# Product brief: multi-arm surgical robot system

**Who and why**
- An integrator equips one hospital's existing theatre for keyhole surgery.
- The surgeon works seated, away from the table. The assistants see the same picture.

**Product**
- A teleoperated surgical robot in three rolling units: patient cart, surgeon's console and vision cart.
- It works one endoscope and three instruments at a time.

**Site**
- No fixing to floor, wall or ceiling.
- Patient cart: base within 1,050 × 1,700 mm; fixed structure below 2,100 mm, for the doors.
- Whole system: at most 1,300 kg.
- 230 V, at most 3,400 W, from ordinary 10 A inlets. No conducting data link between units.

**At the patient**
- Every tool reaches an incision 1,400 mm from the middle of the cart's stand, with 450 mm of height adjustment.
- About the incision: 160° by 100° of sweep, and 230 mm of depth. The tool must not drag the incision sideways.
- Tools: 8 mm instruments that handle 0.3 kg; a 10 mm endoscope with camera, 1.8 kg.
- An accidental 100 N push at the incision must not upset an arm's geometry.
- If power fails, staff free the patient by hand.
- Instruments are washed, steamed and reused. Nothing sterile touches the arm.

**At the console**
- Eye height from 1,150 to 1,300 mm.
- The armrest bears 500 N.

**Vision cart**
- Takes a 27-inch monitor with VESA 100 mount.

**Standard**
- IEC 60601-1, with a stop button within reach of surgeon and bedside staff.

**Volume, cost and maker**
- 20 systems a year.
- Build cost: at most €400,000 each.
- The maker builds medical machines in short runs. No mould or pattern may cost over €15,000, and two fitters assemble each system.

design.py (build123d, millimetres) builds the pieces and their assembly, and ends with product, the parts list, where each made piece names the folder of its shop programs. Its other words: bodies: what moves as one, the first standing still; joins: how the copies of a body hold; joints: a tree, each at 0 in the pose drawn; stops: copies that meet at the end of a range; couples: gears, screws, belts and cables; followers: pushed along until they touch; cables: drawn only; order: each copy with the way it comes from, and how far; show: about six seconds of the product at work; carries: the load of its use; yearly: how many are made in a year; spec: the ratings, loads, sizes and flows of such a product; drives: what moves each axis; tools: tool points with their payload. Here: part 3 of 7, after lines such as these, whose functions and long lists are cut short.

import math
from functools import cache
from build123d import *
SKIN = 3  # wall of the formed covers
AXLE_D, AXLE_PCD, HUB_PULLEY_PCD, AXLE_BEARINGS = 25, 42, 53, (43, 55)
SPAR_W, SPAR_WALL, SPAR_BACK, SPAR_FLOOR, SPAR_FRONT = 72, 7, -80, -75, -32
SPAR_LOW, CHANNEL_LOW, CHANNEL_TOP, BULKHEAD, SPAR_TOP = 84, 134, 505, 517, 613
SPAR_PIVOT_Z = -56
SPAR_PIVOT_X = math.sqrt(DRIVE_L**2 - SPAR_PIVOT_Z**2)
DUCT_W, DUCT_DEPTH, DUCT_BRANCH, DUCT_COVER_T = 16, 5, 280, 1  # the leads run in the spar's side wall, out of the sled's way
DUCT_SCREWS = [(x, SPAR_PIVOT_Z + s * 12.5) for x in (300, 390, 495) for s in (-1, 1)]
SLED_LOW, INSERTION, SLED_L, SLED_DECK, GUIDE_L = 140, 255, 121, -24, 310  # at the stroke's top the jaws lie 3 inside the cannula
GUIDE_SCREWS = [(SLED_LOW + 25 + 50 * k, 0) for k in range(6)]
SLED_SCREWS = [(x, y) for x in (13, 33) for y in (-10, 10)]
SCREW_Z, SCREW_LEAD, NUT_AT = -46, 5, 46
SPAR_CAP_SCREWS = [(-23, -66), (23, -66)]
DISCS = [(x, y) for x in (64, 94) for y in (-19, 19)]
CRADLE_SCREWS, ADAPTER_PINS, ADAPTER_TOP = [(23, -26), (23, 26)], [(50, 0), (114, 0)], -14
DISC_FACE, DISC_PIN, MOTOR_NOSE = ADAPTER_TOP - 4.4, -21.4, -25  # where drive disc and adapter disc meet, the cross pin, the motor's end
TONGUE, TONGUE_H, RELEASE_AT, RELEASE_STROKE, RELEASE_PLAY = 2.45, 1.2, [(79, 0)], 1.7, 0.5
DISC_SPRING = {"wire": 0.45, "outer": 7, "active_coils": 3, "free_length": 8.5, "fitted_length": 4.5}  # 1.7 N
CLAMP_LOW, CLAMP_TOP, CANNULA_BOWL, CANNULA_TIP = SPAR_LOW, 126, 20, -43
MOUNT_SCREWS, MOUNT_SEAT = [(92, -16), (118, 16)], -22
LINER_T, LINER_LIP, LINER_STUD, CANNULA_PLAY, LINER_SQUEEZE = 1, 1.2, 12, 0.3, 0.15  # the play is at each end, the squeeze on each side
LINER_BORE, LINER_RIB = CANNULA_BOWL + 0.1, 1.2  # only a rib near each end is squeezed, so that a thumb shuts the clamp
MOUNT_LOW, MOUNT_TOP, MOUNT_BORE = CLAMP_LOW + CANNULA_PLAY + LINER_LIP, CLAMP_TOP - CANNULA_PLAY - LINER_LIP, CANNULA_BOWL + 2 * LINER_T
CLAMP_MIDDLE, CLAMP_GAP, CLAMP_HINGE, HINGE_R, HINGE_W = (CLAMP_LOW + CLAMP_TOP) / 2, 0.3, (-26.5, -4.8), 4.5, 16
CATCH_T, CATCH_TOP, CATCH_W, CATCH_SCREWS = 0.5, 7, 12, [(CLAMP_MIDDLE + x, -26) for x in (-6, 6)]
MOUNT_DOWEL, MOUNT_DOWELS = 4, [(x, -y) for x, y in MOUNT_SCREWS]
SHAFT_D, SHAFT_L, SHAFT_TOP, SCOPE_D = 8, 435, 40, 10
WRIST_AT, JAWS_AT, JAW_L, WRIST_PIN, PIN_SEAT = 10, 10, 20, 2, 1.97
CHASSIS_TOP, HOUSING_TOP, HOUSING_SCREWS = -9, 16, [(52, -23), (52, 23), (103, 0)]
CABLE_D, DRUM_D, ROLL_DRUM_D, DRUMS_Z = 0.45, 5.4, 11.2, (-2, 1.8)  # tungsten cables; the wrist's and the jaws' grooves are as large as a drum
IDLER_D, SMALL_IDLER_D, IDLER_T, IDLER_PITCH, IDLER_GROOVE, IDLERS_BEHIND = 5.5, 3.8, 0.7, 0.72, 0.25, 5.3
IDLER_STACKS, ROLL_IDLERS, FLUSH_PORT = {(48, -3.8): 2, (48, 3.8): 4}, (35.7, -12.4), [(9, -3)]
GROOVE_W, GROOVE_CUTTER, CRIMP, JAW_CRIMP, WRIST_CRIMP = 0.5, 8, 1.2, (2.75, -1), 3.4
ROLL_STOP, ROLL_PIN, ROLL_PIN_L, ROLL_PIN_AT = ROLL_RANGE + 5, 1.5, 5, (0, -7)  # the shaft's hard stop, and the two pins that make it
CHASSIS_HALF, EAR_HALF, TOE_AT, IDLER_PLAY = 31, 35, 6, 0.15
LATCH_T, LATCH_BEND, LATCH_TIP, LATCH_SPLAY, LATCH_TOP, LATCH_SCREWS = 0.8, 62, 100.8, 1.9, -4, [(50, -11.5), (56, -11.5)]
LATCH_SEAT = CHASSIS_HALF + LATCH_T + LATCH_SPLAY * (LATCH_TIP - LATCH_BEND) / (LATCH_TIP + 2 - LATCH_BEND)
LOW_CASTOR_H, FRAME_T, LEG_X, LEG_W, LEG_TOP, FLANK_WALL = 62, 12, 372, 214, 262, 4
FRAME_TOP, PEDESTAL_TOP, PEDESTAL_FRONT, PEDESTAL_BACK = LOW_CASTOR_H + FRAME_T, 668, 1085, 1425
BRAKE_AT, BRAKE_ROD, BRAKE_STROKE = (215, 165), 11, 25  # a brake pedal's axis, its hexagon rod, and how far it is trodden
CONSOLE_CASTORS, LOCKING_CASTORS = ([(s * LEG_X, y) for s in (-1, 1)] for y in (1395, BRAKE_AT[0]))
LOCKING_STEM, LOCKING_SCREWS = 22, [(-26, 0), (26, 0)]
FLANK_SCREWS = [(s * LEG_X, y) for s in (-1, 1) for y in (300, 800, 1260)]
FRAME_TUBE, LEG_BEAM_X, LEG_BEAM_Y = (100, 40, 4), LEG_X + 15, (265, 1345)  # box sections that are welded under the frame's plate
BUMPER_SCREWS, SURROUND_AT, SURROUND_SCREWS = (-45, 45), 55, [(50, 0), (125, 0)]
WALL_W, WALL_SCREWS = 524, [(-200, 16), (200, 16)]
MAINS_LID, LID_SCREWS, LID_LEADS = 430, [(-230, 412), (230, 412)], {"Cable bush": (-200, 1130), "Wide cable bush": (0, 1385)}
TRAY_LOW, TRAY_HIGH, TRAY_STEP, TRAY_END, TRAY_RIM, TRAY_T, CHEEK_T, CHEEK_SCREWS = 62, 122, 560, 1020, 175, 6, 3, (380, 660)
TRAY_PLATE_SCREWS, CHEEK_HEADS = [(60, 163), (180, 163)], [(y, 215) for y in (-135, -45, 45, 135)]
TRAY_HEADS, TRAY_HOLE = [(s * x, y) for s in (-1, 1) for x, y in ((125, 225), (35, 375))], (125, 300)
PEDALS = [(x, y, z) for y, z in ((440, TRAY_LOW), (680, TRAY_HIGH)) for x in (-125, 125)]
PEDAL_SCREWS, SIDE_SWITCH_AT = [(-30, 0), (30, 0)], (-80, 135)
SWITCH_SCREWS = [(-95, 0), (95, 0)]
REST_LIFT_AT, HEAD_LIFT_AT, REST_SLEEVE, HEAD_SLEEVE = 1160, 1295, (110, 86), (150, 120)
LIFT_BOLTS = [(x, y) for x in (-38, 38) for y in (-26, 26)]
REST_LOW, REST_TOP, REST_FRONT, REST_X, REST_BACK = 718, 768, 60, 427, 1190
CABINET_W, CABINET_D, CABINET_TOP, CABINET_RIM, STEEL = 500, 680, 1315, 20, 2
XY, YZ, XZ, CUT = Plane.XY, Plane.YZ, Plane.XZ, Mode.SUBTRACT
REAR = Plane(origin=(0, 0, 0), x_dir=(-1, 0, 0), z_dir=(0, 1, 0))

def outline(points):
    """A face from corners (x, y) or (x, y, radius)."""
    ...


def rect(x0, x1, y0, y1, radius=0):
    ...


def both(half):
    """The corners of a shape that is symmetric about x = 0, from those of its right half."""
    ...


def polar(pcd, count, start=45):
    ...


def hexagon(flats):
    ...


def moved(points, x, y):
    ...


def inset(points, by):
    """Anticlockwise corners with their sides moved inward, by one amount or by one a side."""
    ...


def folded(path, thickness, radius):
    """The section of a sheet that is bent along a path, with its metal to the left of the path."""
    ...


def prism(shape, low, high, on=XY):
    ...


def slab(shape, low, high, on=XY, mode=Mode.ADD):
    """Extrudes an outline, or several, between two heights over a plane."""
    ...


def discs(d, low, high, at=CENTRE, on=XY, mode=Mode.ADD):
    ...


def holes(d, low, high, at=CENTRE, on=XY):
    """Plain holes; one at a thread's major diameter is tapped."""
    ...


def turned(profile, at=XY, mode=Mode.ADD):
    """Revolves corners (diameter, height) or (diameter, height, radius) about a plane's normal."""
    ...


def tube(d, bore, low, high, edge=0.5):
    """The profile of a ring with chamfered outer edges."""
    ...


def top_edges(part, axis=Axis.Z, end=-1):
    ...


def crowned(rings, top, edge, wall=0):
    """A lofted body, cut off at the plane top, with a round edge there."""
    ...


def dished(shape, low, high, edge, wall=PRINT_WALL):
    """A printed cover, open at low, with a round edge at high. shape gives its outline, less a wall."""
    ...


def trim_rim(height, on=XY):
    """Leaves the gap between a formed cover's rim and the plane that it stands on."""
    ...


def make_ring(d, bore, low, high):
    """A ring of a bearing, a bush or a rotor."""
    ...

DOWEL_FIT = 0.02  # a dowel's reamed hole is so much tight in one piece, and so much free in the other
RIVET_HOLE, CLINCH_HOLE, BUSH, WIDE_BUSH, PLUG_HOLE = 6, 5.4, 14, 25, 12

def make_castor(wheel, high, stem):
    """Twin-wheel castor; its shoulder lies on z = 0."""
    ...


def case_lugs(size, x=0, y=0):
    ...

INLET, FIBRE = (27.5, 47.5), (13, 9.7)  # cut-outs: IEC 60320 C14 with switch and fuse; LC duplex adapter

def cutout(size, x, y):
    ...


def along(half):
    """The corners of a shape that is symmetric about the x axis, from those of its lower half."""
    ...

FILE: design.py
def duct_cuts():
    """Outlines and depths: the duct from the axle to the cap, its mouth in the bulkhead, and the flat cable's branch and window at the channel's floor."""
    low, top, floor = SPAR_PIVOT_Z - DUCT_W / 2, SPAR_PIVOT_Z + DUCT_W / 2, SPAR_FLOOR + 0.5
    return [(rect(SPAR_PIVOT_X - DUCT_W / 2, BULKHEAD + 12, low, top, 7), DUCT_DEPTH), (rect(CHANNEL_TOP + 2, BULKHEAD + 12, low + 4, top, 4), 2 * DUCT_DEPTH),
            (rect(DUCT_BRANCH - 5, DUCT_BRANCH + 5, floor, SPAR_PIVOT_Z, 2), DUCT_DEPTH), (rect(DUCT_BRANCH - 5, DUCT_BRANCH + 5, floor, floor + 4.5, 2), SPAR_WALL + 0.4)]


def make_spar():
    half, inner = SPAR_W / 2, SPAR_W / 2 - SPAR_WALL
    with BuildPart() as spar:
        slab(outline(along([(SPAR_LOW, -22, 8), (CHANNEL_LOW - 6, -22, 40), (196, -half, 40), (BULKHEAD, -half, 6)])), SPAR_BACK, SPAR_FRONT)
        fillet(top_edges(spar, end=0), 4)
        slab(outline(along([(CHANNEL_LOW, -17, 6), (194, -inner, 30), (CHANNEL_TOP, -inner, 6)])), SPAR_FLOOR, SPAR_FRONT, mode=CUT)
        holes(3, SPAR_BACK, SPAR_FLOOR, GUIDE_SCREWS)
        holes(4, SPAR_FRONT - 12, SPAR_FRONT, MOUNT_SCREWS)
        holes(MOUNT_DOWEL - DOWEL_FIT, SPAR_FRONT - 8, SPAR_FRONT, MOUNT_DOWELS)
        holes(7, SPAR_LOW, CHANNEL_LOW, [(0, SCREW_Z)], YZ)  # bush of the ball screw
        holes(20, CHANNEL_TOP, BULKHEAD, [(0, SCREW_Z)], YZ)  # M20 x 1 for the motor's nose
        holes(3, CHANNEL_TOP, BULKHEAD, SPAR_CAP_SCREWS, YZ)
        for shape, depth in duct_cuts():
            slab(shape, half - depth, half, XZ, CUT)
        holes(3, inner, half, DUCT_SCREWS, XZ)
        holes(4, inner, half, moved(polar(AXLE_PCD, 4), SPAR_PIVOT_X, SPAR_PIVOT_Z), XZ)
    return spar.part


def make_duct_cover():
    """It begins at the axle's flange."""
    with BuildPart() as cover:
        slab(rect(SPAR_PIVOT_X + 28, BULKHEAD - 1, SPAR_PIVOT_Z - 20, SPAR_PIVOT_Z + 18, 3), 0, DUCT_COVER_T)
        holes(3.4, 0, DUCT_COVER_T, DUCT_SCREWS)
    return cover.part


CLUTCH = (-22, 22, -46, -25, 4)


def make_spar_cap():
    """It lies along z, open at z = 0; its y is the spar's z."""
    half, length, screws = SPAR_W / 2, SPAR_TOP - BULKHEAD, SPAR_CAP_SCREWS
    with BuildPart() as cap:
        dished(lambda less: rect(less - half, half - less, SPAR_BACK + less, SPAR_FRONT + 5 - less, 10 - less), 0, length, 8)
        discs(10, 0, length - 1.5, screws)
        slab(rect(-25, 25, -49, -28.5), length - 19, length - 2.3)
        holes(3.4, 0, 4, screws)
        holes(6.5, 4, length, screws)
        slab(rect(CLUTCH[0] - 0.1, CLUTCH[1] + 0.1, CLUTCH[2] - 0.1, CLUTCH[3], 4), length - 16, length, mode=CUT)
        holes(4.5, length - 20, length - 15, [(0, -38)])
        holes(4, SPAR_FRONT + 4, SPAR_FRONT + 6, [(x, z) for x in (-22, 22) for z in (14, 46)], REAR)  # screw heads
        for low in (30, 60):  # seams
            slab(rect(-half, half, SPAR_FRONT + 4.4, SPAR_FRONT + 6), low, low + 1, mode=CUT)
    return cap.part


def make_clutch_button():
    """The instrument clutch: held down, it lets the hand move yaw, pitch and insertion about the remote centre."""
    with BuildPart() as button:
        slab(rect(*CLUTCH), 0, 18)
        fillet(top_edges(button), 3)
    return button.part


def make_insertion_rail():
    with BuildPart() as rail:
        slab(outline(both([(6, 0), (6, 4), (5, 5), (5, 6), (6, 7), (6, 8)])), CHANNEL_LOW + 0.5, CHANNEL_LOW + 0.5 + GUIDE_L, YZ)
        holes(3.5, 0, 8, GUIDE_SCREWS)
        holes(6, 3.5, 8, GUIDE_SCREWS)
    return rail.part


def make_insertion_block():
    with BuildPart() as block:
        slab(rect(0.3, 45.7, -13.5, 13.5), 3, 13)
        slab(outline(both([(6.05, 0), (6.05, 4), (5.05, 5), (5.05, 6), (6.05, 7), (6.05, 8.05)])), 0, 46, YZ, CUT)
        holes(3, 9.5, 13, SLED_SCREWS)
    return block.part


def make_sled():
    foot, deck = SPAR_FLOOR + 13, SLED_DECK - 6
    with BuildPart() as sled:
        slab(outline(along([(0, -30, 6), (40, -34, 20), (SLED_L, -34, 10)])), deck, SLED_DECK)
        slab(rect(0, NUT_AT, -14, 14, 3), foot, deck)
        holes(3.4, foot, SLED_DECK, SLED_SCREWS)
        holes(6.2, foot + 27, SLED_DECK, SLED_SCREWS)
        holes(9, 0, NUT_AT, [(0, SCREW_Z)], YZ)
        holes(12, NUT_AT - 12, NUT_AT, [(0, SCREW_Z)], YZ)  # M12 x 1 for the ball nut
        holes(10, deck, SLED_DECK, DISCS)  # M10 x 1 for the motors' noses
        holes(3, deck, SLED_DECK, CRADLE_SCREWS)
        holes(5.2, deck, SLED_DECK, ADAPTER_PINS)
    return sled.part


def make_insertion_motor():
    """It lies along z, with the face of its shoulder on z = 0."""
    with BuildPart() as motor:
        turned([(8.2, -10), (20, -10), (20, 0), (28, 0), (28, 48), (26, 48), (26, 74), (0, 74), (0, 20), (8.2, 20)])
    return motor.part


def make_ball_screw():
    low = CHANNEL_LOW - BULKHEAD
    with BuildPart() as screw:
        turned([(0, low - 8), (4.95, low - 8), (4.95, low + 1), (8, low + 1), (8, 19.8), (0, 19.8)])
    return screw.part


def make_ball_nut():
    with BuildPart() as nut:
        turned([(8.1, -8), (12, -8), (12, 0), (18, 0), (18, 22), (8.1, 22)])
    return nut.part


def make_gear_motor(d, length, nose, shaft):
    """A geared servo motor whose threaded nose stands on z = 0."""
    with BuildPart() as motor:
        turned([(0, -length), (d - 2, -length), (d - 2, -0.45 * length), (d, -0.45 * length), (d, 0), (nose, 0), (nose, nose / 2), (shaft + 0.1, nose / 2), (shaft + 0.1, -8), (0, -8)])
    return motor.part


def make_motor_shaft(d, top, flat):
    with BuildPart() as shaft:
        discs(d, -7.9, top)
        slab(rect(0.4 * d, d, -d, d), top - flat, top, mode=CUT)
    return shaft.part


def make_slotted_shaft():
    """An instrument motor's shaft, in the sled's heights: the drive disc's cross pin slides in its slot."""
    with BuildPart() as shaft:
        discs(2.97, SLED_DECK - 13.9, DISC_PIN + 1.2)
        slab(rect(-0.52, 0.52, DISC_PIN - RELEASE_STROKE - 0.6, DISC_PIN + 0.55, 0.52), -2, 2, XZ, CUT)
    return shaft.part


def tongue(low, across):
    """Leaves of a disc's top a tongue that lies along a plane's normal."""
    slab([rect(s * TONGUE / 2, s * 7, low, low + 2) for s in (-1, 1)], -7, 7, across, CUT)


def make_drive_disc():
    """It floats on the motor's shaft, and a spring lifts its tongue into the adapter's disc."""
    head = MOTOR_NOSE + 0.5 + DISC_SPRING["fitted_length"]
    with BuildPart() as disc:
        turned([(3, DISC_PIN - 1.4), (5, DISC_PIN - 1.4), (5, head), (10, head), (10, DISC_FACE + TONGUE_H), (3, DISC_FACE + TONGUE_H)])
        tongue(DISC_FACE, XZ)
        holes(1, -3, 3, [(0, DISC_PIN)], XZ)
    return disc.part


def make_disc_spring():
    return make_ring(DISC_SPRING["outer"], DISC_SPRING["outer"] - 2 * DISC_SPRING["wire"], 0, DISC_SPRING["fitted_length"])


def make_adapter_disc():
    """Captive in the adapter: the arm touches its underside only, and the instrument its top."""
    flange, face = DISC_FACE + 1.3, ADAPTER_TOP + 0.1
    with BuildPart() as disc:
        turned([(0, DISC_FACE), (12, DISC_FACE), (12, flange), (10, flange), (10, face + TONGUE_H), (0, face + TONGUE_H)])
        tongue(face, YZ)
        slab(rect(-1.25, 1.25, -5.6, 5.6, 1.1), DISC_FACE, DISC_FACE + TONGUE_H + 0.1, mode=CUT)
    return disc.part


ADAPTER_HALF, PLATE_SEAT, GUIDE_PLAY = 30, ADAPTER_TOP - 3, 0.2
LID_LOW, ADAPTER_ARMS = ADAPTER_TOP - 1.4, (67, 91)


def adapter_room(more):
    return rect(55 - more, 103 + more, -27 - more, 27 + more, 6 + more)


def make_sterile_adapter():
    """Used once. It clips on the sled, and the instrument slides on along its shaft: its toe under the hook, its ears under the two guides.

    The instrument's latches spring out in front of the guides. The drape that is sealed to the adapter's rim is left off.
    """
    under, ledge, root = SLED_DECK - 6.1, SLED_DECK + 2.4, ADAPTER_HALF - 1
    arm = [(root, SLED_DECK), (34.2, SLED_DECK), (34.2, under), (33.5, under), (33.5, under - 0.4), (34.2, under - 1.5), (35.4, under - 1.5), (35.4, under + 1.8), (37.4, under + 1.8), (37.4, under + 3.3), (35.4, under + 3.3), (35.4, ledge), (root, ledge)]
    wall, lip, roof, face = EAR_HALF + GUIDE_PLAY, CHASSIS_HALF + LATCH_T + 2 * GUIDE_PLAY, CHASSIS_TOP + GUIDE_PLAY, LATCH_TIP + GUIDE_PLAY
    with BuildPart() as adapter:
        slab(rect(1, 120, -ADAPTER_HALF, ADAPTER_HALF, 6), SLED_DECK, ADAPTER_TOP)
        slab(rect(1, HOUSING_PLAN[0][0] - 0.3, -16.5, 16.5, 2), ADAPTER_TOP, roof + 3)
        slab(rect(TOE_AT - 0.1, 12, -13.2, 13.2), ADAPTER_TOP, roof, mode=CUT)
        for s in (-1, 1):
            slab(outline([(s * y, z) for y, z in arm]), *ADAPTER_ARMS, YZ)  # catches under the sled's deck, with a ledge for a finger
            slab(outline([(s * y, z) for y, z in ((24, SLED_DECK), (wall + 3.3, SLED_DECK), (wall + 3.3, LATCH_TOP), (wall, LATCH_TOP), (wall, ADAPTER_TOP), (24, ADAPTER_TOP))]), ADAPTER_ARMS[1] + 2, 120, YZ)
            slab(outline([(x, s * y) for x, y in ((face, lip), (116, lip), (120, lip + 2), (120, wall), (face, wall))]), roof, LATCH_TOP)
            slab(outline([(x, s * y) for x, y in ((face - 5, wall), (face - 3, LATCH_SEAT), (face, LATCH_SEAT), (face, wall))]), roof, LATCH_TOP)  # the latch's end presses on it
        for x, y in ADAPTER_PINS:
            turned([(0, SLED_DECK - 4), (4, SLED_DECK - 4), (5, SLED_DECK - 3), (5, SLED_DECK), (0, SLED_DECK)], Plane((x, y, 0)))
        slab(adapter_room(0), DISC_FACE - 2, ADAPTER_TOP, mode=CUT)
        slab(adapter_room(1.5), LID_LOW, ADAPTER_TOP, mode=CUT)
        holes(10.6, SLED_DECK, ADAPTER_TOP, DISCS)
    return adapter.part


def make_adapter_lid():
    with BuildPart() as lid:
        slab(adapter_room(1.3), LID_LOW, ADAPTER_TOP)
        holes(10.4, LID_LOW, ADAPTER_TOP, DISCS)
        holes(8.2, LID_LOW, ADAPTER_TOP, RELEASE_AT)
    return lid.part


def make_release_plate():
    """Its boss is pressed down by the release button, or by an instrument that slides over it: that takes all four discs out of the capstans, at any angle."""
    with BuildPart() as plate:
        slab(adapter_room(-0.3), LID_LOW - 3.2, LID_LOW)
        turned([(0, LID_LOW), (7.6, LID_LOW), (7.6, ADAPTER_TOP), (4.2, ADAPTER_TOP + RELEASE_STROKE), (0, ADAPTER_TOP + RELEASE_STROKE)], Plane((*RELEASE_AT[0], 0)))
        holes(10.4, PLATE_SEAT, LID_LOW, DISCS)
        holes(12.6, LID_LOW - 3.2, PLATE_SEAT, DISCS)
    return plate.part


def make_cannula_mount():
    heel = CLAMP_HINGE[0] - HINGE_R
    with BuildPart() as mount:
        slab(outline([(22, SPAR_FRONT), (22, -CLAMP_GAP), (heel, -CLAMP_GAP, HINGE_R), (heel, -14, 4), (-22, SPAR_FRONT)]), MOUNT_LOW, MOUNT_TOP, YZ)
        holes(MOUNT_BORE, MOUNT_LOW, MOUNT_TOP, on=YZ)
        slab(rect(CLAMP_MIDDLE - HINGE_W / 2, CLAMP_MIDDLE + HINGE_W / 2, heel, -17.5), SPAR_FRONT, 0, mode=CUT)
        holes(MOUNT_DOWEL - DOWEL_FIT, MOUNT_LOW, MOUNT_TOP, [CLAMP_HINGE], YZ)
        holes(LINER_STUD, SPAR_FRONT, 0, [(CLAMP_MIDDLE, 0)])
        holes(3, 14, 22, [(-x, z) for x, z in CATCH_SCREWS], REAR)
        holes(4.5, SPAR_FRONT, 0, MOUNT_SCREWS)
        holes(7.5, MOUNT_SEAT, 0, MOUNT_SCREWS)
        holes(MOUNT_DOWEL + DOWEL_FIT, SPAR_FRONT, 0, MOUNT_DOWELS)
    return mount.part

def make_cannula_clamp():
    """Hinged on the mount, so that nothing comes loose over the patient: one hand presses it shut, and its barb snaps into the catch."""
    (y, z), side = CLAMP_HINGE, 21.7
    with BuildPart() as clamp:
        slab(outline([(side, CLAMP_GAP), (side, CATCH_TOP), (16, CATCH_TOP, 6), (9, 16, 5), (-9, 16, 5), (-16, CATCH_TOP, 6), (y - HINGE_R, CATCH_TOP, 3), (y - HINGE_R, CLAMP_GAP)]), MOUNT_LOW, MOUNT_TOP, YZ)
        knuckle = [(y - HINGE_R, 2), (y - HINGE_R, z - HINGE_R, HINGE_R), (y + HINGE_R, z - HINGE_R, HINGE_R), (y + HINGE_R, CLAMP_GAP, 4), (-16, CLAMP_GAP), (-16, 2)]
        slab(outline(knuckle), CLAMP_MIDDLE - HINGE_W / 2 + 0.2, CLAMP_MIDDLE + HINGE_W / 2 - 0.2, YZ)
        slab(outline([(side, CLAMP_GAP), (side + 1.8, CATCH_TOP - 0.8), (side + 1.8, CATCH_TOP), (side, CATCH_TOP)]), CLAMP_MIDDLE - CATCH_W / 2, CLAMP_MIDDLE + CATCH_W / 2, YZ)
        holes(MOUNT_BORE, MOUNT_LOW, MOUNT_TOP, on=YZ)
        holes(MOUNT_DOWEL + 0.05, MOUNT_LOW, MOUNT_TOP, [CLAMP_HINGE], YZ)
        holes(LINER_STUD, 0, 16, [(CLAMP_MIDDLE, 0)])
    return clamp.part


def make_clamp_catch():
    """A flat spring on the mount's side. A thumb bends its tab out with 7 N, and the clamp is free.."""
    with BuildPart() as catch:
        slab(rect(CLAMP_MIDDLE - 16, CLAMP_MIDDLE + 16, SPAR_FRONT + 2, 20, 5), 0, CATCH_T)
        slab(rect(CLAMP_MIDDLE - CATCH_W / 2 - 0.8, CLAMP_MIDDLE + CATCH_W / 2 + 0.8, 0, CATCH_TOP + 0.05, 0.5), 0, CATCH_T, mode=CUT)
        holes(3.2, 0, CATCH_T, CATCH_SCREWS)
    return catch.part


def make_cannula_liner():
    """Sterile and used once: a pair lies between the cannula and the arm, each held by its stud. The drape that is sealed to their lips is left off."""
    grip, half = CANNULA_BOWL - 2 * LINER_SQUEEZE, (MOUNT_TOP - MOUNT_LOW) / 2
    lip = [(0, half + LINER_LIP), (LINER_BORE, half + LINER_LIP), (30, half + LINER_LIP - 0.2), (30, half + 0.2), (MOUNT_BORE, half)]
    bore = [*lip[:2], (LINER_BORE, half - 0.7), (grip, half - 1), (grip, half - 1 - LINER_RIB), (LINER_BORE, half - 1.3 - LINER_RIB)]
    with BuildPart() as liner:
        turned([(0, 0), (LINER_STUD + 0.1, 0), (LINER_STUD + 0.1, 17), (LINER_STUD - 2, 18), (0, 18)])
        turned(lip + [(d, -x) for d, x in lip[::-1]], YZ)
        turned(bore + [(d, -x) for d, x in bore[::-1]], YZ, CUT)
        split(bisect_by=XY)
    return liner.part


BOWL_LOW = 56


def make_cannula_bowl(shaft=SHAFT_D):
    with BuildPart() as bowl:
        turned([(shaft + 2.05, BOWL_LOW), (shaft + 5, BOWL_LOW), (28, CLAMP_LOW - 5), (28, CLAMP_LOW), (CANNULA_BOWL, CLAMP_LOW), (CANNULA_BOWL, CLAMP_TOP), (28, CLAMP_TOP), (28, CLAMP_TOP + 6),
                (16, CLAMP_TOP + 6), (shaft + 0.4, CLAMP_TOP), (shaft + 0.4, BOWL_LOW + 10), (shaft + 2.05, BOWL_LOW + 10)])
    return bowl.part


def make_scope_bowl():
    return make_cannula_bowl(SCOPE_D)


def make_cannula_seal(shaft=SHAFT_D):
    """Silicone cap whose lip keeps the gas in. Its duckbill, which shuts when the shaft is out, is left off."""
    rim = CLAMP_TOP + 6
    with BuildPart() as seal:
        turned([(27.2, rim - 5), (31, rim - 5), (31, rim + 1.5), (shaft - 0.5, rim + 1.5), (shaft - 0.5, rim), (27.2, rim)])
    return seal.part


def make_cannula_tube(shaft=SHAFT_D):
    return make_ring(shaft + 2, shaft + 0.4, CANNULA_TIP, BOWL_LOW + 10)


def make_scope_tube():
    return make_cannula_tube(SCOPE_D)


# ---------------------------------------------------------------- instrument and endoscope

HOUSING_PLAN = along([(10, -13, 6), (28, -15, 10), (50, -CHASSIS_HALF, 12), (112, -CHASSIS_HALF, 10)])
CHASSIS_PLAN = along([(TOE_AT, -12.6, 3), (28, -15, 10), (45, -CHASSIS_HALF, 5), (99, -CHASSIS_HALF, 6), (103, -EAR_HALF, 2), (112, -EAR_HALF, 2)])
NOSE_END, NOSE_TOP, NOSE_BORE, ROLL_BEARING, ROLL_SEAT, ROLL_FLANGE = 23, 11, 11, 14, 16.05, 26
CAPSTAN_SEAT, TOP_BEARING, TOP_SEAT, DRUM_SCREW, IDLER_PIN_L = 15.05, 9, 9.05, 5.75, 24
ROLL_CABLES = (ROLL_DRUM_D + CABLE_D) / 2
# Half the room between a stack's post and the cover. Both are milled, and the cover stands on the chassis's three pillars.
IDLER_POSTS = {**{at: (count * IDLER_T + IDLER_PLAY) / 2 for at, count in IDLER_STACKS.items()}, ROLL_IDLERS: ROLL_CABLES + (IDLER_T + IDLER_PLAY) / 2}
SHORT_SPACER, CAPSTAN_HEX, COVER_SLOTS = 2.8, 2.95, [rect(34, 44, y - 1.5, y + 1.5, 1.4) for y in (-10, 10)]


def idler_post(x, y):
    return rect(x - 3, x + 3, math.copysign(1.6, y), math.copysign(7, y), 2)


def make_instrument_chassis():
    """Metal, because it bears the cables' pull for the instrument's life, and in steam: 180 N move its nose 0.04 mm."""
    with BuildPart() as chassis:
        slab(outline(CHASSIS_PLAN), ADAPTER_TOP, CHASSIS_TOP)
        slab(rect(ROLL_BEARING, NOSE_END, -10.3, 10.3), CHASSIS_TOP, NOSE_TOP)
        holes(NOSE_BORE, ROLL_BEARING, NOSE_END, on=YZ)
        holes(ROLL_SEAT, ROLL_BEARING, ROLL_BEARING + 5, on=YZ)
        holes(ROLL_PIN + 0.05, ROLL_BEARING, NOSE_END, [ROLL_PIN_AT], YZ)
        holes(13.4, ADAPTER_TOP, CHASSIS_TOP, DISCS)
        holes(CAPSTAN_SEAT, CHASSIS_TOP - 4, CHASSIS_TOP, DISCS)
        holes(8.4, ADAPTER_TOP, CHASSIS_TOP, RELEASE_AT)
        for at in IDLER_STACKS:
            slab(idler_post(*at), CHASSIS_TOP, -IDLER_POSTS[at])
        discs(6, CHASSIS_TOP, -IDLER_POSTS[ROLL_IDLERS], [ROLL_IDLERS])
        holes(WRIST_PIN, ADAPTER_TOP, 0, list(IDLER_POSTS))
        discs(6.5, CHASSIS_TOP, TOP_BEARING, HOUSING_SCREWS)
        holes(3, TOP_BEARING - 8, TOP_BEARING, HOUSING_SCREWS)
        for s in (-1, 1):
            holes(2, s * (CHASSIS_HALF - 6), s * CHASSIS_HALF, LATCH_SCREWS, XZ)
    return chassis.part


def make_left_latch():
    """A steel leaf whose end stands in front of the adapter's guide, and takes half the insertion's thrust along its length. A pinch of 25 N on both pads frees the instrument.."""
    root, low, clear = LATCH_SCREWS[0][0] - 3, ADAPTER_TOP + 0.2, CHASSIS_TOP + 0.3
    side = [(root, low, 1), (74, low, 10), (90, clear, 10), (LATCH_TIP, clear, 0.5), (LATCH_TIP, LATCH_TOP, 0.5), (92, LATCH_TOP, 2), (90, 4, 3), (76, 4, 3), (72, LATCH_TOP, 3), (root, LATCH_TOP, 2)]
    with BuildPart() as latch:
        slab(folded([(root, CHASSIS_HALF), (LATCH_BEND, CHASSIS_HALF), (LATCH_TIP + 2, CHASSIS_HALF + LATCH_SPLAY)], LATCH_T, 5 * LATCH_T), low, 4)
        slab(outline(side), -EAR_HALF, -CHASSIS_HALF, XZ, Mode.INTERSECT)
        holes(2.2, -EAR_HALF, -CHASSIS_HALF, LATCH_SCREWS, XZ)
    return latch.part


def make_right_latch():
    with BuildPart() as latch:
        mirror(make_left_latch(), XZ)
    return latch.part


def shaft_slot(low):
    return outline(both([(5.6, low, 5.5), (5.6, 5.6, 5.5)]))


def make_instrument_cover():
    """Each capstan's hexagon lies open in it: with the release button held, a 3 mm socket key opens the jaws and straightens the wrist without power."""
    rim, (few, many) = CHASSIS_TOP + 0.1, IDLER_STACKS
    with BuildPart() as cover:
        slab(outline(HOUSING_PLAN), rim, HOUSING_TOP)
        fillet(top_edges(cover), 5)
        slab(outline(inset(HOUSING_PLAN, 2)), rim, TOP_BEARING, mode=CUT)
        slab(rect(ROLL_BEARING - 1.5, NOSE_END + 2.5, -11, 11, 3), rim, NOSE_TOP + 0.5, mode=CUT)
        holes(TOP_SEAT, TOP_BEARING, TOP_BEARING + 4, DISCS)
        holes(7, TOP_BEARING, HOUSING_TOP, DISCS)
        slab(rect(few[0] - 3, few[0] + 3, -7, 7, 2), IDLER_POSTS[few], TOP_BEARING)
        slab(rect(many[0] - 4, many[0] + 4, 0, 8), 0, IDLER_POSTS[many], mode=CUT)
        holes(WRIST_PIN + 0.05, 0, IDLER_PIN_L / 2, list(IDLER_POSTS))
        holes(3.4, TOP_BEARING, HOUSING_TOP, HOUSING_SCREWS)
        holes(10.4, TOP_BEARING, HOUSING_TOP - 2, RELEASE_AT)
        holes(8.4, TOP_BEARING, HOUSING_TOP, RELEASE_AT)
        holes(6.2, 108, 113, FLUSH_PORT, YZ)
        slab(shaft_slot(CHASSIS_TOP - 7), 9, 13, YZ, CUT)
        slab(COVER_SLOTS, HOUSING_TOP - 1.5, HOUSING_TOP, mode=CUT)
    return cover.part


def make_release_button():
    """It stands on the release plate's boss; its stroke is left off."""
    low, stop, collar = ADAPTER_TOP + RELEASE_STROKE, CHASSIS_TOP + RELEASE_STROKE, HOUSING_TOP - 2 - RELEASE_PLAY
    with BuildPart() as button:
        turned([(0, low), (8, low), (8, stop), (10, stop), (10, collar), (8, collar), (8, HOUSING_TOP + 1.4), (6.8, HOUSING_TOP + 2), (0, HOUSING_TOP + 2)])
    return button.part


def make_flush_port():
    """Female luer to ISO 80369-7, with its flange on z = 0; its lugs are left off."""
    with BuildPart() as port:
        turned([(0.8, -7), (1.6, -7), (1.6, -3), (6, -3), (6, 0), (9, 0), (9, 1), (6.7, 1), (6.7, 8), (4.3, 8), (3.85, 0.5), (0.8, 0.5)])
    return port.part


def make_capstan():
    """One cable of its pair ends on it, the other on the drum that it carries."""
    foot, top = ADAPTER_TOP + 0.1, HOUSING_TOP - 0.1
    with BuildPart() as capstan:
        turned([(0, foot), (10, foot), (10, CHASSIS_TOP), (11, CHASSIS_TOP), (11, -3.6), (DRUM_D, -3.6), (DRUM_D, -0.4), (8, -0.4), (8, 0.4), (4, 0.4), (4, TOP_BEARING + 4.3), (0, TOP_BEARING + 4.3)])
        slab(rect(-6, 6, -1.25, 1.25), foot, foot + TONGUE_H + 0.1, mode=CUT)
        slab(hexagon(CAPSTAN_HEX), TOP_BEARING + 4.3, top)
        holes(CRIMP, -3, 3, [(0, DRUMS_Z[0])], XZ)
    return capstan.part


def make_capstan_drum():
    """Turned against its capstan until both cables pull 30 N, and then locked by the set screw."""
    with BuildPart() as drum:
        turned([(4.02, 0.4), (DRUM_D, 0.4), (DRUM_D, 3), (12, 3), (12, TOP_BEARING - 0.5), (DRUM_D, TOP_BEARING - 0.5), (DRUM_D, TOP_BEARING), (4.02, TOP_BEARING)])
        holes(3, 0, 6, [(0, DRUM_SCREW)], YZ)
        holes(CRIMP, 3, TOP_BEARING, [(-3.6, 0)])
    return drum.part


def make_idler(d=IDLER_D):
    floor, side, lane = d - 2 * IDLER_GROOVE, IDLER_T / 2, CABLE_D / 2
    with BuildPart() as idler:
        turned([(WRIST_PIN + 0.05, -side), (d, -side), (d, -lane), (floor, -lane), (floor, lane), (d, lane), (d, side), (WRIST_PIN + 0.05, side)])
    return idler.part


def make_small_idler():
    return make_idler(SMALL_IDLER_D)


def make_instrument_shaft():
    return make_ring(SHAFT_D, 6.4, SHAFT_TOP - SHAFT_L, SHAFT_TOP)


def make_thrust_collar():
    """Bonded on the shaft, it puts the cables' pull, 400 N at most, on the roll bearing."""
    with BuildPart() as collar:
        turned(tube(10.6, SHAFT_D + 0.06, 0, ROLL_BEARING, 0.3))
    return collar.part


def make_cable_seal():
    """Keeps gas and blood out of the shaft; each cable is drawn through it with a needle."""
    with BuildPart() as seal:
        discs(7.6, 0, 3)
    return seal.part


def make_roll_pulley():
    """Each flange holds a cable's crimp, and the front one the pin that takes the stop ring along."""
    hub, low, high = ROLL_BEARING + 5, ROLL_FLANGE + 4, 36
    with BuildPart() as pulley:
        turned([(SHAFT_D + 0.06, hub), (10, hub), (10, ROLL_FLANGE), (17, ROLL_FLANGE), (17, low), (ROLL_DRUM_D, low), (ROLL_DRUM_D, high), (15, high), (15, SHAFT_TOP), (SHAFT_D + 0.06, SHAFT_TOP)])
        holes(CRIMP, ROLL_FLANGE, low, [(6.25, 0)])
        holes(CRIMP, high, SHAFT_TOP, [(-6.25, 0)])
        holes(ROLL_PIN + 0.05, ROLL_FLANGE, low, [ROLL_PIN_AT])
    return pulley.part


def make_stop_ring():
    """Loose on the roll pulley's hub. The pulley's pin takes its lug along as far as the chassis's pin, which stops the shaft after more than a turn.

    Once an instrument is loaded, the controller turns the shaft gently to this stop, and so knows its roll..
    """
    half = 180 - ROLL_STOP / 2 - math.degrees(math.asin(ROLL_PIN / 2 / -ROLL_PIN_AT[1]))
    with BuildPart() as ring:
        discs(16.4, NOSE_END + 0.1, ROLL_FLANGE - 0.1)
        slab(outline([(0, 0), *(polar(40, 1, 90 + s * half)[0] for s in (-1, 1))]), NOSE_END, ROLL_FLANGE, mode=Mode.INTERSECT)
        discs(12, NOSE_END + 0.1, ROLL_FLANGE - 0.1)
        fillet([e for e in ring.edges().filter_by(Axis.Z) if 0 < e.center().Y < 6], 0.8)
        holes(10.1, NOSE_END, ROLL_FLANGE)
    return ring.part


FORK_HALF, FORK_LOW, HEAD_HALF, HEAD_AT = 3 * IDLER_PITCH + 0.02, 2.4, 1.8, 5.5
GROOVE_PATH, JAW_GROOVE, JAW_LANE = (DRUM_D + GROOVE_CUTTER) / 2, (34, 346), 0.775


def groove(start, end, low):
    """What the slitting cutter takes on its way round a hub, between two angles."""
    ends = [polar(2 * GROOVE_PATH, 1, a)[0] for a in (start, end)]
    revolve(Rot(0, 0, start) * XZ.location * rect(DRUM_D / 2, DRUM_D / 2 + GROOVE_CUTTER, low, low + GROOVE_W), Axis.Z, end - start, mode=CUT)
    for at in ends:
        holes(GROOVE_CUTTER, low, low + GROOVE_W, [at])


def make_wrist_clevis():
    """It points along z from the shaft's end; the wrist's pin and that of the small idlers lie along y."""
    with BuildPart() as clevis:
        turned([(0, -6), (6.34, -6), (6.34, 0), (SHAFT_D, 0), (SHAFT_D, WRIST_AT + 2), (6.4, WRIST_AT + 3), (0, WRIST_AT + 3)])
        holes(5.6, -6, FORK_LOW + 0.2)
        slab(rect(-5, 5, -FORK_HALF, FORK_HALF), FORK_LOW, WRIST_AT + 4, mode=CUT)
        holes(PIN_SEAT, -4, 4, [(0, WRIST_AT), (0, WRIST_AT - IDLERS_BEHIND)], XZ)
    return clevis.part


def make_jaw_clevis():
    """It points along x from the wrist's pin, which is z; the jaws' pin lies along y. Each wrist cable has a lane round its hub and a notch for its crimp."""
    plan = outline(along([(-3.2, -3.2, 3.2), (JAWS_AT + 2.2, -3.2, 1)]))
    with BuildPart() as clevis:
        slab(plan, -HEAD_HALF, HEAD_HALF)
        for s in (-1, 1):
            slab(rect(-4, HEAD_AT, -4, 4), s * IDLER_T, s * 2, mode=CUT)
            low = min(0, s * GROOVE_W)
            groove(90, 270, low)
            slab(rect(-GROOVE_CUTTER / 2, WRIST_CRIMP + GROOVE_CUTTER / 2, s * DRUM_D / 2, s * (DRUM_D / 2 + GROOVE_CUTTER), GROOVE_CUTTER / 2), low, low + GROOVE_W, mode=CUT)
        slab(rect(HEAD_AT + 0.6, JAWS_AT + 5, -1.58, 1.58, 1.05), -2, 2, mode=CUT)
        holes(CRIMP, -1, 1, along([(WRIST_CRIMP, -2.75)]))
        holes(WRIST_PIN + 0.05, -1, 1)
        holes(PIN_SEAT, -4, 4, [(JAWS_AT, 0)], XZ)
    return clevis.part


def make_jaw():
    """Its cable lies in the hub's groove, and the crimp in the notch under the blade."""
    with BuildPart() as jaw:
        discs(6.2, 0.02, 1.53)
        slab(outline([(0, 0.02), (JAW_L, 0.02), (JAW_L, 1, 0.6), (4, 2.2), (0, 2.2)]), 0.02, 1.53)
        slab(outline([(3.4, 0.02), (JAW_L, 0.02), (JAW_L, 1, 0.6), (4, 2.2), (3.4, 2.2)]), -1.53, 0.02)
        groove(*JAW_GROOVE, JAW_LANE - GROOVE_W / 2)
        holes(CRIMP, 0, 2, [JAW_CRIMP])
        holes(WRIST_PIN + 0.05, 0, 2)
        holes(1.2, -3, 3, [(x, 0) for x in (10, 13, 16)], XZ)  # windows
    return jaw.part


CRADLE, HUB_BORE, SCOPE_SHANK, SLEEVE_PLAY, SLEEVE_CATCH = (10, 62), 26, 22.6, 0.2, 0.4
HUB_LOW, HUB_TOP, SLEEVE_FLANGE, DOG_W, DOG_H = CRADLE[0] - 3, CRADLE[1] + 3, 2, 6, 2.4


def make_scope_cradle():
    with BuildPart() as cradle:
        slab(outline(both([(33, SLED_DECK), (41, -8, 14), (30, 28, 24)])), *CRADLE, YZ)
        fillet(cradle.faces().filter_by(Axis.X).edges().filter_by_position(Axis.Z, SLED_DECK + 1, 40), 5)
        holes(42.2, *CRADLE, on=YZ)
        holes(3.4, SLED_DECK, 30, CRADLE_SCREWS)
        holes(6.4, SLED_DECK + 2.6, 30, CRADLE_SCREWS)
    return cradle.part


def make_scope_drive():
    return make_ring(42, 32.2, CRADLE[0], CRADLE[1])


def dogs(more=0):
    """Two dogs on the sleeve's flange, or the notches that take them."""
    return [rect(s * (15 - more), s * (20 + 20 * more), -DOG_W / 2 - more, DOG_W / 2 + more) for s in (-1, 1)]


def make_scope_drive_hub():
    with BuildPart() as hub:
        turned([(HUB_BORE, HUB_LOW), (38, HUB_LOW), (38, CRADLE[0] - 0.2), (32, CRADLE[0] - 0.2), (32, CRADLE[1] + 0.2), (38, CRADLE[1] + 0.2), (38, HUB_TOP), (HUB_BORE, HUB_TOP)])
        slab(dogs(SLEEVE_PLAY), HUB_TOP - DOG_H - SLEEVE_PLAY, HUB_TOP, mode=CUT)
    return hub.part


def make_scope_sleeve():
    """Sterile and used once: it lines the roll drive's hub, and hands its torque on to the endoscope. Its six fingers catch under the hub and in the endoscope's groove.

    The drape that is sealed to its flange is left off.
    """
    d, bore, nose, root, top = HUB_BORE - 2 * SLEEVE_PLAY, SCOPE_SHANK + 2 * SLEEVE_PLAY, HUB_LOW - 4, HUB_LOW + 12, HUB_TOP + SLEEVE_FLANGE
    finger, outer, inner = bore + 2, HUB_BORE + 2 * SLEEVE_CATCH, SCOPE_SHANK - 2 * SLEEVE_CATCH
    with BuildPart() as sleeve:
        turned([(inner, nose), (finger, nose), (outer, nose + 2.8), (outer, HUB_LOW - 0.4), (finger, HUB_LOW + 0.1), (finger, root), (d, root + 1), (d, HUB_TOP), (40, HUB_TOP), (40, top), (bore + 1.6, top), (bore, top - 0.8),
                (bore, nose + 2.6), (inner, nose + 1)])
        slab(dogs(), HUB_TOP - DOG_H, top + DOG_H)
        for turn in (0, 60, 120):
            slab(rect(-15, 15, -0.5, 0.5), nose, root, Plane(Rot(0, 0, turn)), CUT)
    return sleeve.part


def make_endoscope():
    neck, groove_d, groove_low = HUB_TOP + SLEEVE_FLANGE, SCOPE_SHANK - 2 * (SLEEVE_CATCH + SLEEVE_PLAY), HUB_LOW - 4.1
    with BuildPart() as scope:
        turned([(0, -290), (SCOPE_D, -290), (SCOPE_D, -5), (SCOPE_SHANK, 1.5), (SCOPE_SHANK, groove_low - 0.3), (groove_d, groove_low), (groove_d, groove_low + 2.6), (SCOPE_SHANK, groove_low + 3.4), (SCOPE_SHANK, neck),
                (40, neck), (46, 85, 20), (46, 140, 60), (34, 190, 20), (42, 205), (0, 205)])
        slab(dogs(SLEEVE_PLAY), neck, neck + DOG_H + SLEEVE_PLAY, mode=CUT)
    return scope.part


# ---------------------------------------------------------------- console: base and pedestal

LEG_IN, LEG_OUT, TOE = LEG_X - 87, LEG_X + 87, 32
CONSOLE_COMPUTER, CONSOLE_SUPPLY, FUSE_BLOCK = (140, 250, 220), (115, 215, 50), (90, 30, 70)
CONSOLE_UNITS = {"Console computer": (CONSOLE_COMPUTER, -170, 1255), "Console supply": (CONSOLE_SUPPLY, 170, 1255), "Fuse block": (FUSE_BLOCK, -30, 1372)}
WALL_INLET, WALL_FIBRE, WALL_LEADS, CONSOLE_EARTH = (-170, 260), (-120, 260), (0, 190), (50, 1378)


def make_console_frame():
    with BuildPart() as frame:
        slab(outline(both([(LEG_IN, PEDESTAL_FRONT - 5, 20), (LEG_IN, TOE, 20), (LEG_OUT, TOE, 20), (LEG_OUT, PEDESTAL_BACK + 5, 20)])), LOW_CASTOR_H, FRAME_TOP)
        holes(10, LOW_CASTOR_H, FRAME_TOP, CONSOLE_CASTORS)
        holes(LOCKING_STEM + 0.5, LOW_CASTOR_H, FRAME_TOP, LOCKING_CASTORS)
        holes(6, LOW_CASTOR_H, FRAME_TOP, [p for at in LOCKING_CASTORS for p in moved(LOCKING_SCREWS, *at)])
        holes(4.5, LOW_CASTOR_H, FRAME_TOP, FLANK_SCREWS)
        holes(4, LOW_CASTOR_H, FRAME_TOP, [p for unit in CONSOLE_UNITS.values() for p in case_lugs(*unit)])
        holes(5, LOW_CASTOR_H, FRAME_TOP, [CONSOLE_EARTH])
        holes(9, LOW_CASTOR_H, FRAME_TOP, moved(LIFT_BOLTS, 0, REST_LIFT_AT) + moved(LIFT_BOLTS, 0, HEAD_LIFT_AT))
        holes(5, LOW_CASTOR_H, FRAME_TOP, [(x, end) for x, y in WALL_SCREWS for end in (PEDESTAL_FRONT + y, PEDESTAL_BACK - y)] + [(s * (LEG_IN + 25), y) for s in (-1, 1) for y in CHEEK_SCREWS])
        holes(5, -TOE - 18, -TOE, [(s * LEG_X + x, LOW_CASTOR_H + 5) for s in (-1, 1) for x in BUMPER_SCREWS], XZ)
    return frame.part


def frame_tube(low, high, on):
    """A box section that lies flat, about z = 0."""
    wide, deep, wall = FRAME_TUBE
    slab(rect(-wide / 2, wide / 2, -deep / 2, deep / 2, 2 * wall), low, high, on)
    slab(rect(wall - wide / 2, wide / 2 - wall, wall - deep / 2, deep / 2 - wall, wall), low, high, on, CUT)


def make_leg_beam():
    """It stiffens a leg from castor to castor."""
    with BuildPart() as beam:
        frame_tube(*LEG_BEAM_Y, REAR)
        holes(11, -FRAME_TUBE[1], FRAME_TUBE[1], [(LEG_X - LEG_BEAM_X, y) for _, y in FLANK_SCREWS[:3]])
    return beam.part


def make_cross_beam():
    """One lies under each lifting column, and leads its moment into the legs by torsion.."""
    half = LEG_BEAM_X - FRAME_TUBE[0] / 2
    with BuildPart() as beam:
        frame_tube(-half, half, YZ)
        holes(16, -FRAME_TUBE[1], FRAME_TUBE[1], LIFT_BOLTS)
    return beam.part


FLANK_SIDE = [(12, FRAME_TOP, 30), (1475, FRAME_TOP, 30), (1410, PEDESTAL_TOP, 45), (1075, PEDESTAL_TOP, 45), (1030, LEG_TOP, 330), (400, LEG_TOP, 900), (75, 236, 70)]
FLANK_HOLES = [(0, y) for _, y in FLANK_SCREWS[:3]]
LEVER_SCREWS, FLANK_PLUG, FLANK_SEAM = moved(SURROUND_SCREWS, *BRAKE_AT), (1385, 430), [(1375, 110), (1378, 110), (1335, 640), (1332, 640)]


@cache
def flank_half(wall=0):
    half = YZ.location * crowned([(0, FLANK_SIDE), (LEG_W / 2 + 5, inset(FLANK_SIDE, 2))], XY.offset(LEG_W / 2), 24, wall)
    return half if wall else half - prism(outline(FLANK_SEAM), LEG_W / 2 - 0.4, LEG_W, YZ)


def make_console_flank(side=1):
    """Leg and pedestal side in one hollow moulding; both come from one mould, and each is drilled on its outer side."""
    with BuildPart() as flank:
        add(flank_half())
        add(flank_half(FLANK_WALL), mode=CUT)
        mirror(about=YZ)
        holes(RIVET_HOLE, FRAME_TOP - 1, FRAME_TOP + 6, FLANK_HOLES)
        holes(LOCKING_STEM + 3, FRAME_TOP - 1, FRAME_TOP + 6, [(0, BRAKE_AT[0])])
        for d, at in ((RIVET_HOLE, LEVER_SCREWS), (20, [BRAKE_AT]), (PLUG_HOLE, [FLANK_PLUG])):
            holes(d, 0, side * LEG_W, at, YZ)
    return flank.part


def make_left_flank():
    return make_console_flank(-1)


BUMPER_L, BUMPER_W, BUMPER_LOW = 560, 28, 28


def make_toe_bumper():
    half, out = (LEG_OUT - LEG_IN) / 2, (LEG_OUT - LEG_IN) / 2 + BUMPER_W
    with BuildPart() as bumper:
        slab(outline([(-out, 172, 8), (-out, TOE - BUMPER_W, 44), (out, TOE - BUMPER_W, 44), (out, BUMPER_L, 8), (half + 0.5, BUMPER_L, 2), (half + 0.5, TOE, 18), (-half - 0.5, TOE, 18), (-half - 0.5, 172, 2)]), BUMPER_LOW, FRAME_TOP - 1)
        for z in (LOW_CASTOR_H + 5, BUMPER_LOW + 6):
            holes(5.5, -TOE, 0, [(x, z) for x in BUMPER_SCREWS], XZ)
    return bumper.part


def make_locking_castor():
    """Its stem reaches up to the brake rod."""
    cam = [(0, BRAKE_AT[1] - LOW_CASTOR_H)]
    with BuildPart() as castor:
        add(make_castor(50, LOW_CASTOR_H, 10))
        slab(rect(-34, 34, -15, 15, 8), -4, 0)
        discs(LOCKING_STEM, 0, cam[0][1] + 15)
        holes(6.6, -4, 0, LOCKING_SCREWS)
        holes(13.4, -LOCKING_STEM, LOCKING_STEM, cam, YZ)
        holes(16.1, -6.1, 6.1, cam, YZ)
    return castor.part


def make_castor_cam():
    """Turned by the rod, it locks wheel and swivel, and has a detent at both ends."""
    with BuildPart() as cam:
        discs(16, -6, 6)
        slab(hexagon(BRAKE_ROD + 0.1), -6, 6, mode=CUT)
    return cam.part


def make_brake_surround():
    """Its origin is the pedal's axis."""
    with BuildPart() as surround:
        slab(rect(SURROUND_AT - 105, SURROUND_AT + 105, -52, 52, 50), 0, 6)
        slab(rect(SURROUND_AT - 95, SURROUND_AT + 95, -42, 42, 40), 3, 6, mode=CUT)
        discs(24, 3, LEVER_LOW - 0.2)
        holes(13.1, 0, LEVER_LOW)
        holes(4.5, 0, 3, SURROUND_SCREWS)
    return surround.part


LEVER_LOW, LEVER_T, ROD_PIN = 7, 5, -1.8


def make_brake_lever():
    """Its tread is pressed down to lock the castor under it, and lifted with the toe to free it."""
    with BuildPart() as lever:
        slab(folded([(-36, LEVER_LOW), (34, LEVER_LOW), (34, 38)], LEVER_T, LEVER_T), -25, 135, YZ)
        slab(outline([(-25, -36, 8), (25, -36, 8), (25, 8, 10), (135, 12), (135, 40), (-25, 40)]), 0, 40, mode=Mode.INTERSECT)
        slab(hexagon(BRAKE_ROD + 0.3), 0, 20, mode=CUT)
    return lever.part


def make_left_brake_lever():
    with BuildPart() as lever:
        mirror(make_brake_lever(), XZ)
    return lever.part


def make_brake_rod():
    with BuildPart() as rod:
        slab(hexagon(BRAKE_ROD), -LEG_W / 2 - 14, LEVER_LOW + LEVER_T)
        holes(3, -7, 7, [(0, ROD_PIN)], XZ)
    return rod.part


def make_pedestal_wall(rear=False):
    with BuildPart() as wall:
        slab(folded([(45, PEDESTAL_TOP), (0, PEDESTAL_TOP), (0, FRAME_TOP), (30, FRAME_TOP)][not rear:], STEEL, STEEL), -WALL_W / 2, WALL_W / 2, YZ)
        holes(5.5, FRAME_TOP, FRAME_TOP + STEEL, WALL_SCREWS)
        holes(4.5, -STEEL, 0, LID_SCREWS, XZ)
        if rear:
            slab([cutout(INLET, *WALL_INLET), cutout(FIBRE, *WALL_FIBRE)], -STEEL, 0, XZ, CUT)
            holes(PLUG_HOLE, PEDESTAL_TOP - STEEL, PEDESTAL_TOP + STEEL, WALL_SCREWS)  # for the driver
            slab([rect(-60, 180, z, z + 8, 4) for z in range(180, 380, 24)], -STEEL, 0, XZ, CUT)
        else:
            holes(WIDE_BUSH, -STEEL, 0, [WALL_LEADS], XZ)  # pedal leads
    return wall.part


def make_pedestal_back():
    return make_pedestal_wall(True)


LID_PLUGS = [(x, PEDESTAL_BACK - y) for x, y in WALL_SCREWS]


def make_mains_lid():
    """Shuts the room of inlet and supply against hands and spills, under the apron's lowest place."""
    front, rear = PEDESTAL_FRONT + STEEL, PEDESTAL_BACK - STEEL
    with BuildPart() as lid:
        slab(folded([(rear, MAINS_LID - 32), (rear, MAINS_LID), (front, MAINS_LID), (front, MAINS_LID - 32)], STEEL, STEEL), -WALL_W / 2 - 2, WALL_W / 2 + 2, YZ)
        for (wide, deep), y in ((REST_SLEEVE, REST_LIFT_AT), (HEAD_SLEEVE, HEAD_LIFT_AT)):
            slab(rect(-wide / 2 - 1, wide / 2 + 1, y - deep / 2 - 1, y + deep / 2 + 1, 11), MAINS_LID - STEEL, MAINS_LID, mode=CUT)
        for d, at in ((PLUG_HOLE, LID_PLUGS), (BUSH, [LID_LEADS["Cable bush"]]), (WIDE_BUSH, [LID_LEADS["Wide cable bush"]])):
            holes(d, MAINS_LID - STEEL, MAINS_LID, at)
        holes(CLINCH_HOLE, -rear, -front, LID_SCREWS, XZ)
    return lid.part


@cache
def knee_panel_body(wall=0):
    plan = both([(150, 410, 60), (205, 250, 25), (WALL_W / 2, 250, 25), (WALL_W / 2, PEDESTAL_TOP, 30)])
    return crowned([(0, plan), (50, inset(plan, 4))], XY.offset(45), 16, wall)


def make_knee_panel():
    with BuildPart() as panel:
        add(knee_panel_body())
        add(knee_panel_body(SKIN), mode=CUT)
        trim_rim(0)
    return panel.part


def make_pedal_tray():
    """Its front tongues bear a step of 1350 N."""
    with BuildPart() as tray:
        slab(folded([(175, TRAY_LOW), (TRAY_STEP, TRAY_LOW), (TRAY_STEP, TRAY_HIGH), (TRAY_END, TRAY_HIGH), (TRAY_END, TRAY_RIM)], TRAY_T, 1.5 * TRAY_T), -CHEEK_X, CHEEK_X, YZ)
        slab(outline(both([(85, 170), (65, 340, 10)])), TRAY_LOW, TRAY_LOW + TRAY_T, mode=CUT)
        holes(4.5, TRAY_LOW, TRAY_HIGH + TRAY_T, [p for x, y, _ in PEDALS for p in moved(PEDAL_SCREWS, x, y)])
        holes(BUSH, TRAY_LOW, TRAY_HIGH + TRAY_T, PEDAL_LEADS)
        holes(18, TRAY_LOW, TRAY_LOW + TRAY_T, [TRAY_HOLE])
        holes(4, TRAY_LOW, TRAY_LOW + TRAY_T, TRAY_HEADS)
        holes(4, TRAY_END - TRAY_T, TRAY_END, [(-x, z) for x, z in TRAY_PLATE_SCREWS], REAR)
    return tray.part


def make_tray_strip():
    with BuildPart() as strip:
        slab(rect(-200, 40, TRAY_END - TRAY_T - 3, TRAY_END + 3, 3), 0, 12)
    return strip.part


def make_tray_plate():
    face = TRAY_END - TRAY_T - STEEL
    with BuildPart() as plate:
        slab(folded([(face + 36, TRAY_RIM + 18), (face, TRAY_RIM + 18), (face, TRAY_HIGH + 16)], STEEL, STEEL), 45, 195, YZ)
        holes(4.5, -face - STEEL, -face, TRAY_PLATE_SCREWS, XZ)
    return plate.part


CHEEK_X, CHEEK_Y, CHEEK_TOP = LEG_X - LEG_W / 2 - 3 - CHEEK_T, (320, 720), LEG_TOP + 6
PEDAL_LEADS = [(x, y, z + TRAY_T) for x, y, z in PEDALS] + [(12 - CHEEK_X, sum(CHEEK_Y) / 2 + SIDE_SWITCH_AT[0], SIDE_SWITCH_AT[1] - 42)]


def make_tray_cheek():
    """It lies about its middle in y, so that one piece serves both sides."""
    half, middle = (CHEEK_Y[1] - CHEEK_Y[0]) / 2, sum(CHEEK_Y) / 2
    with BuildPart() as cheek:
        slab(folded([(LEG_X + 45, CHEEK_TOP), (CHEEK_X, CHEEK_TOP), (CHEEK_X, LOW_CASTOR_H - CHEEK_T), (LEG_IN + 45, LOW_CASTOR_H - CHEEK_T)], CHEEK_T, CHEEK_T), -half, half, XZ)
        holes(5.5, 0, LOW_CASTOR_H, [(LEG_IN + 25, y - middle) for y in CHEEK_SCREWS])
        holes(CLINCH_HOLE, CHEEK_X, CHEEK_X + CHEEK_T, [(s * y, z) for s in (-1, 1) for y, z in moved(SWITCH_SCREWS, *SIDE_SWITCH_AT)] + CHEEK_HEADS, YZ)
    return cheek.part


def make_foot_rest():
    with BuildPart() as rest:
        slab(rect(-78, 78, -186, 186, 24), 0, 12)
        fillet(top_edges(rest), 4)
        slab(rect(-66, 66, -174, 174, 12), 10.5, 12, mode=CUT)  # leaves a raised rim
        slab([rect(-62, 62, y - 4, y + 4, 3) for y in range(-160, 161, 20)], 8, 12, mode=CUT)
    return rest.part


def make_pedal():
    with BuildPart() as pedal:
        slab(rect(-48, 48, -56, 56, 16), 0, 14)
        slab(rect(-55, 55, -64, 60, 24), 14, 36)
        fillet(top_edges(pedal), 9)
        holes(4, 0, 12, PEDAL_SCREWS)
    return pedal.part


def make_side_switch():
    with BuildPart() as switch:
        slab(rect(-110, 110, -42, 42, 18), 0, 14)
        fillet(top_edges(switch), 5)
        holes(4.5, 0, 14, SWITCH_SCREWS)
        holes(8, 5, 14, SWITCH_SCREWS)
    return switch.part


def make_lift_sleeve(wide, deep, top):
    with BuildPart() as sleeve:
        slab(rect(-wide / 2, wide / 2, -deep / 2, deep / 2, 10), FRAME_TOP, top)
        slab(rect(4 - wide / 2, wide / 2 - 4, 4 - deep / 2, deep / 2 - 4, 6), FRAME_TOP + 20, top, mode=CUT)
        holes(8, FRAME_TOP, FRAME_TOP + 18, LIFT_BOLTS)
    return sleeve.part


def make_lift_ram(wide, deep, low, top):
    with BuildPart() as ram:
        slab(rect(4.1 - wide / 2, wide / 2 - 4.1, 4.1 - deep / 2, deep / 2 - 4.1, 6), low, top)
        holes(8, top - 20, top, LIFT_BOLTS)
    return ram.part


# ---------------------------------------------------------------- console: armrest

REST_TUBE_W, REST_TUBE_H, REST_BEAM_T, STOP_T = 30, 50, 20, 3
REST_TUBE_Y = (REST_FRONT + 75, REST_BACK - 30)
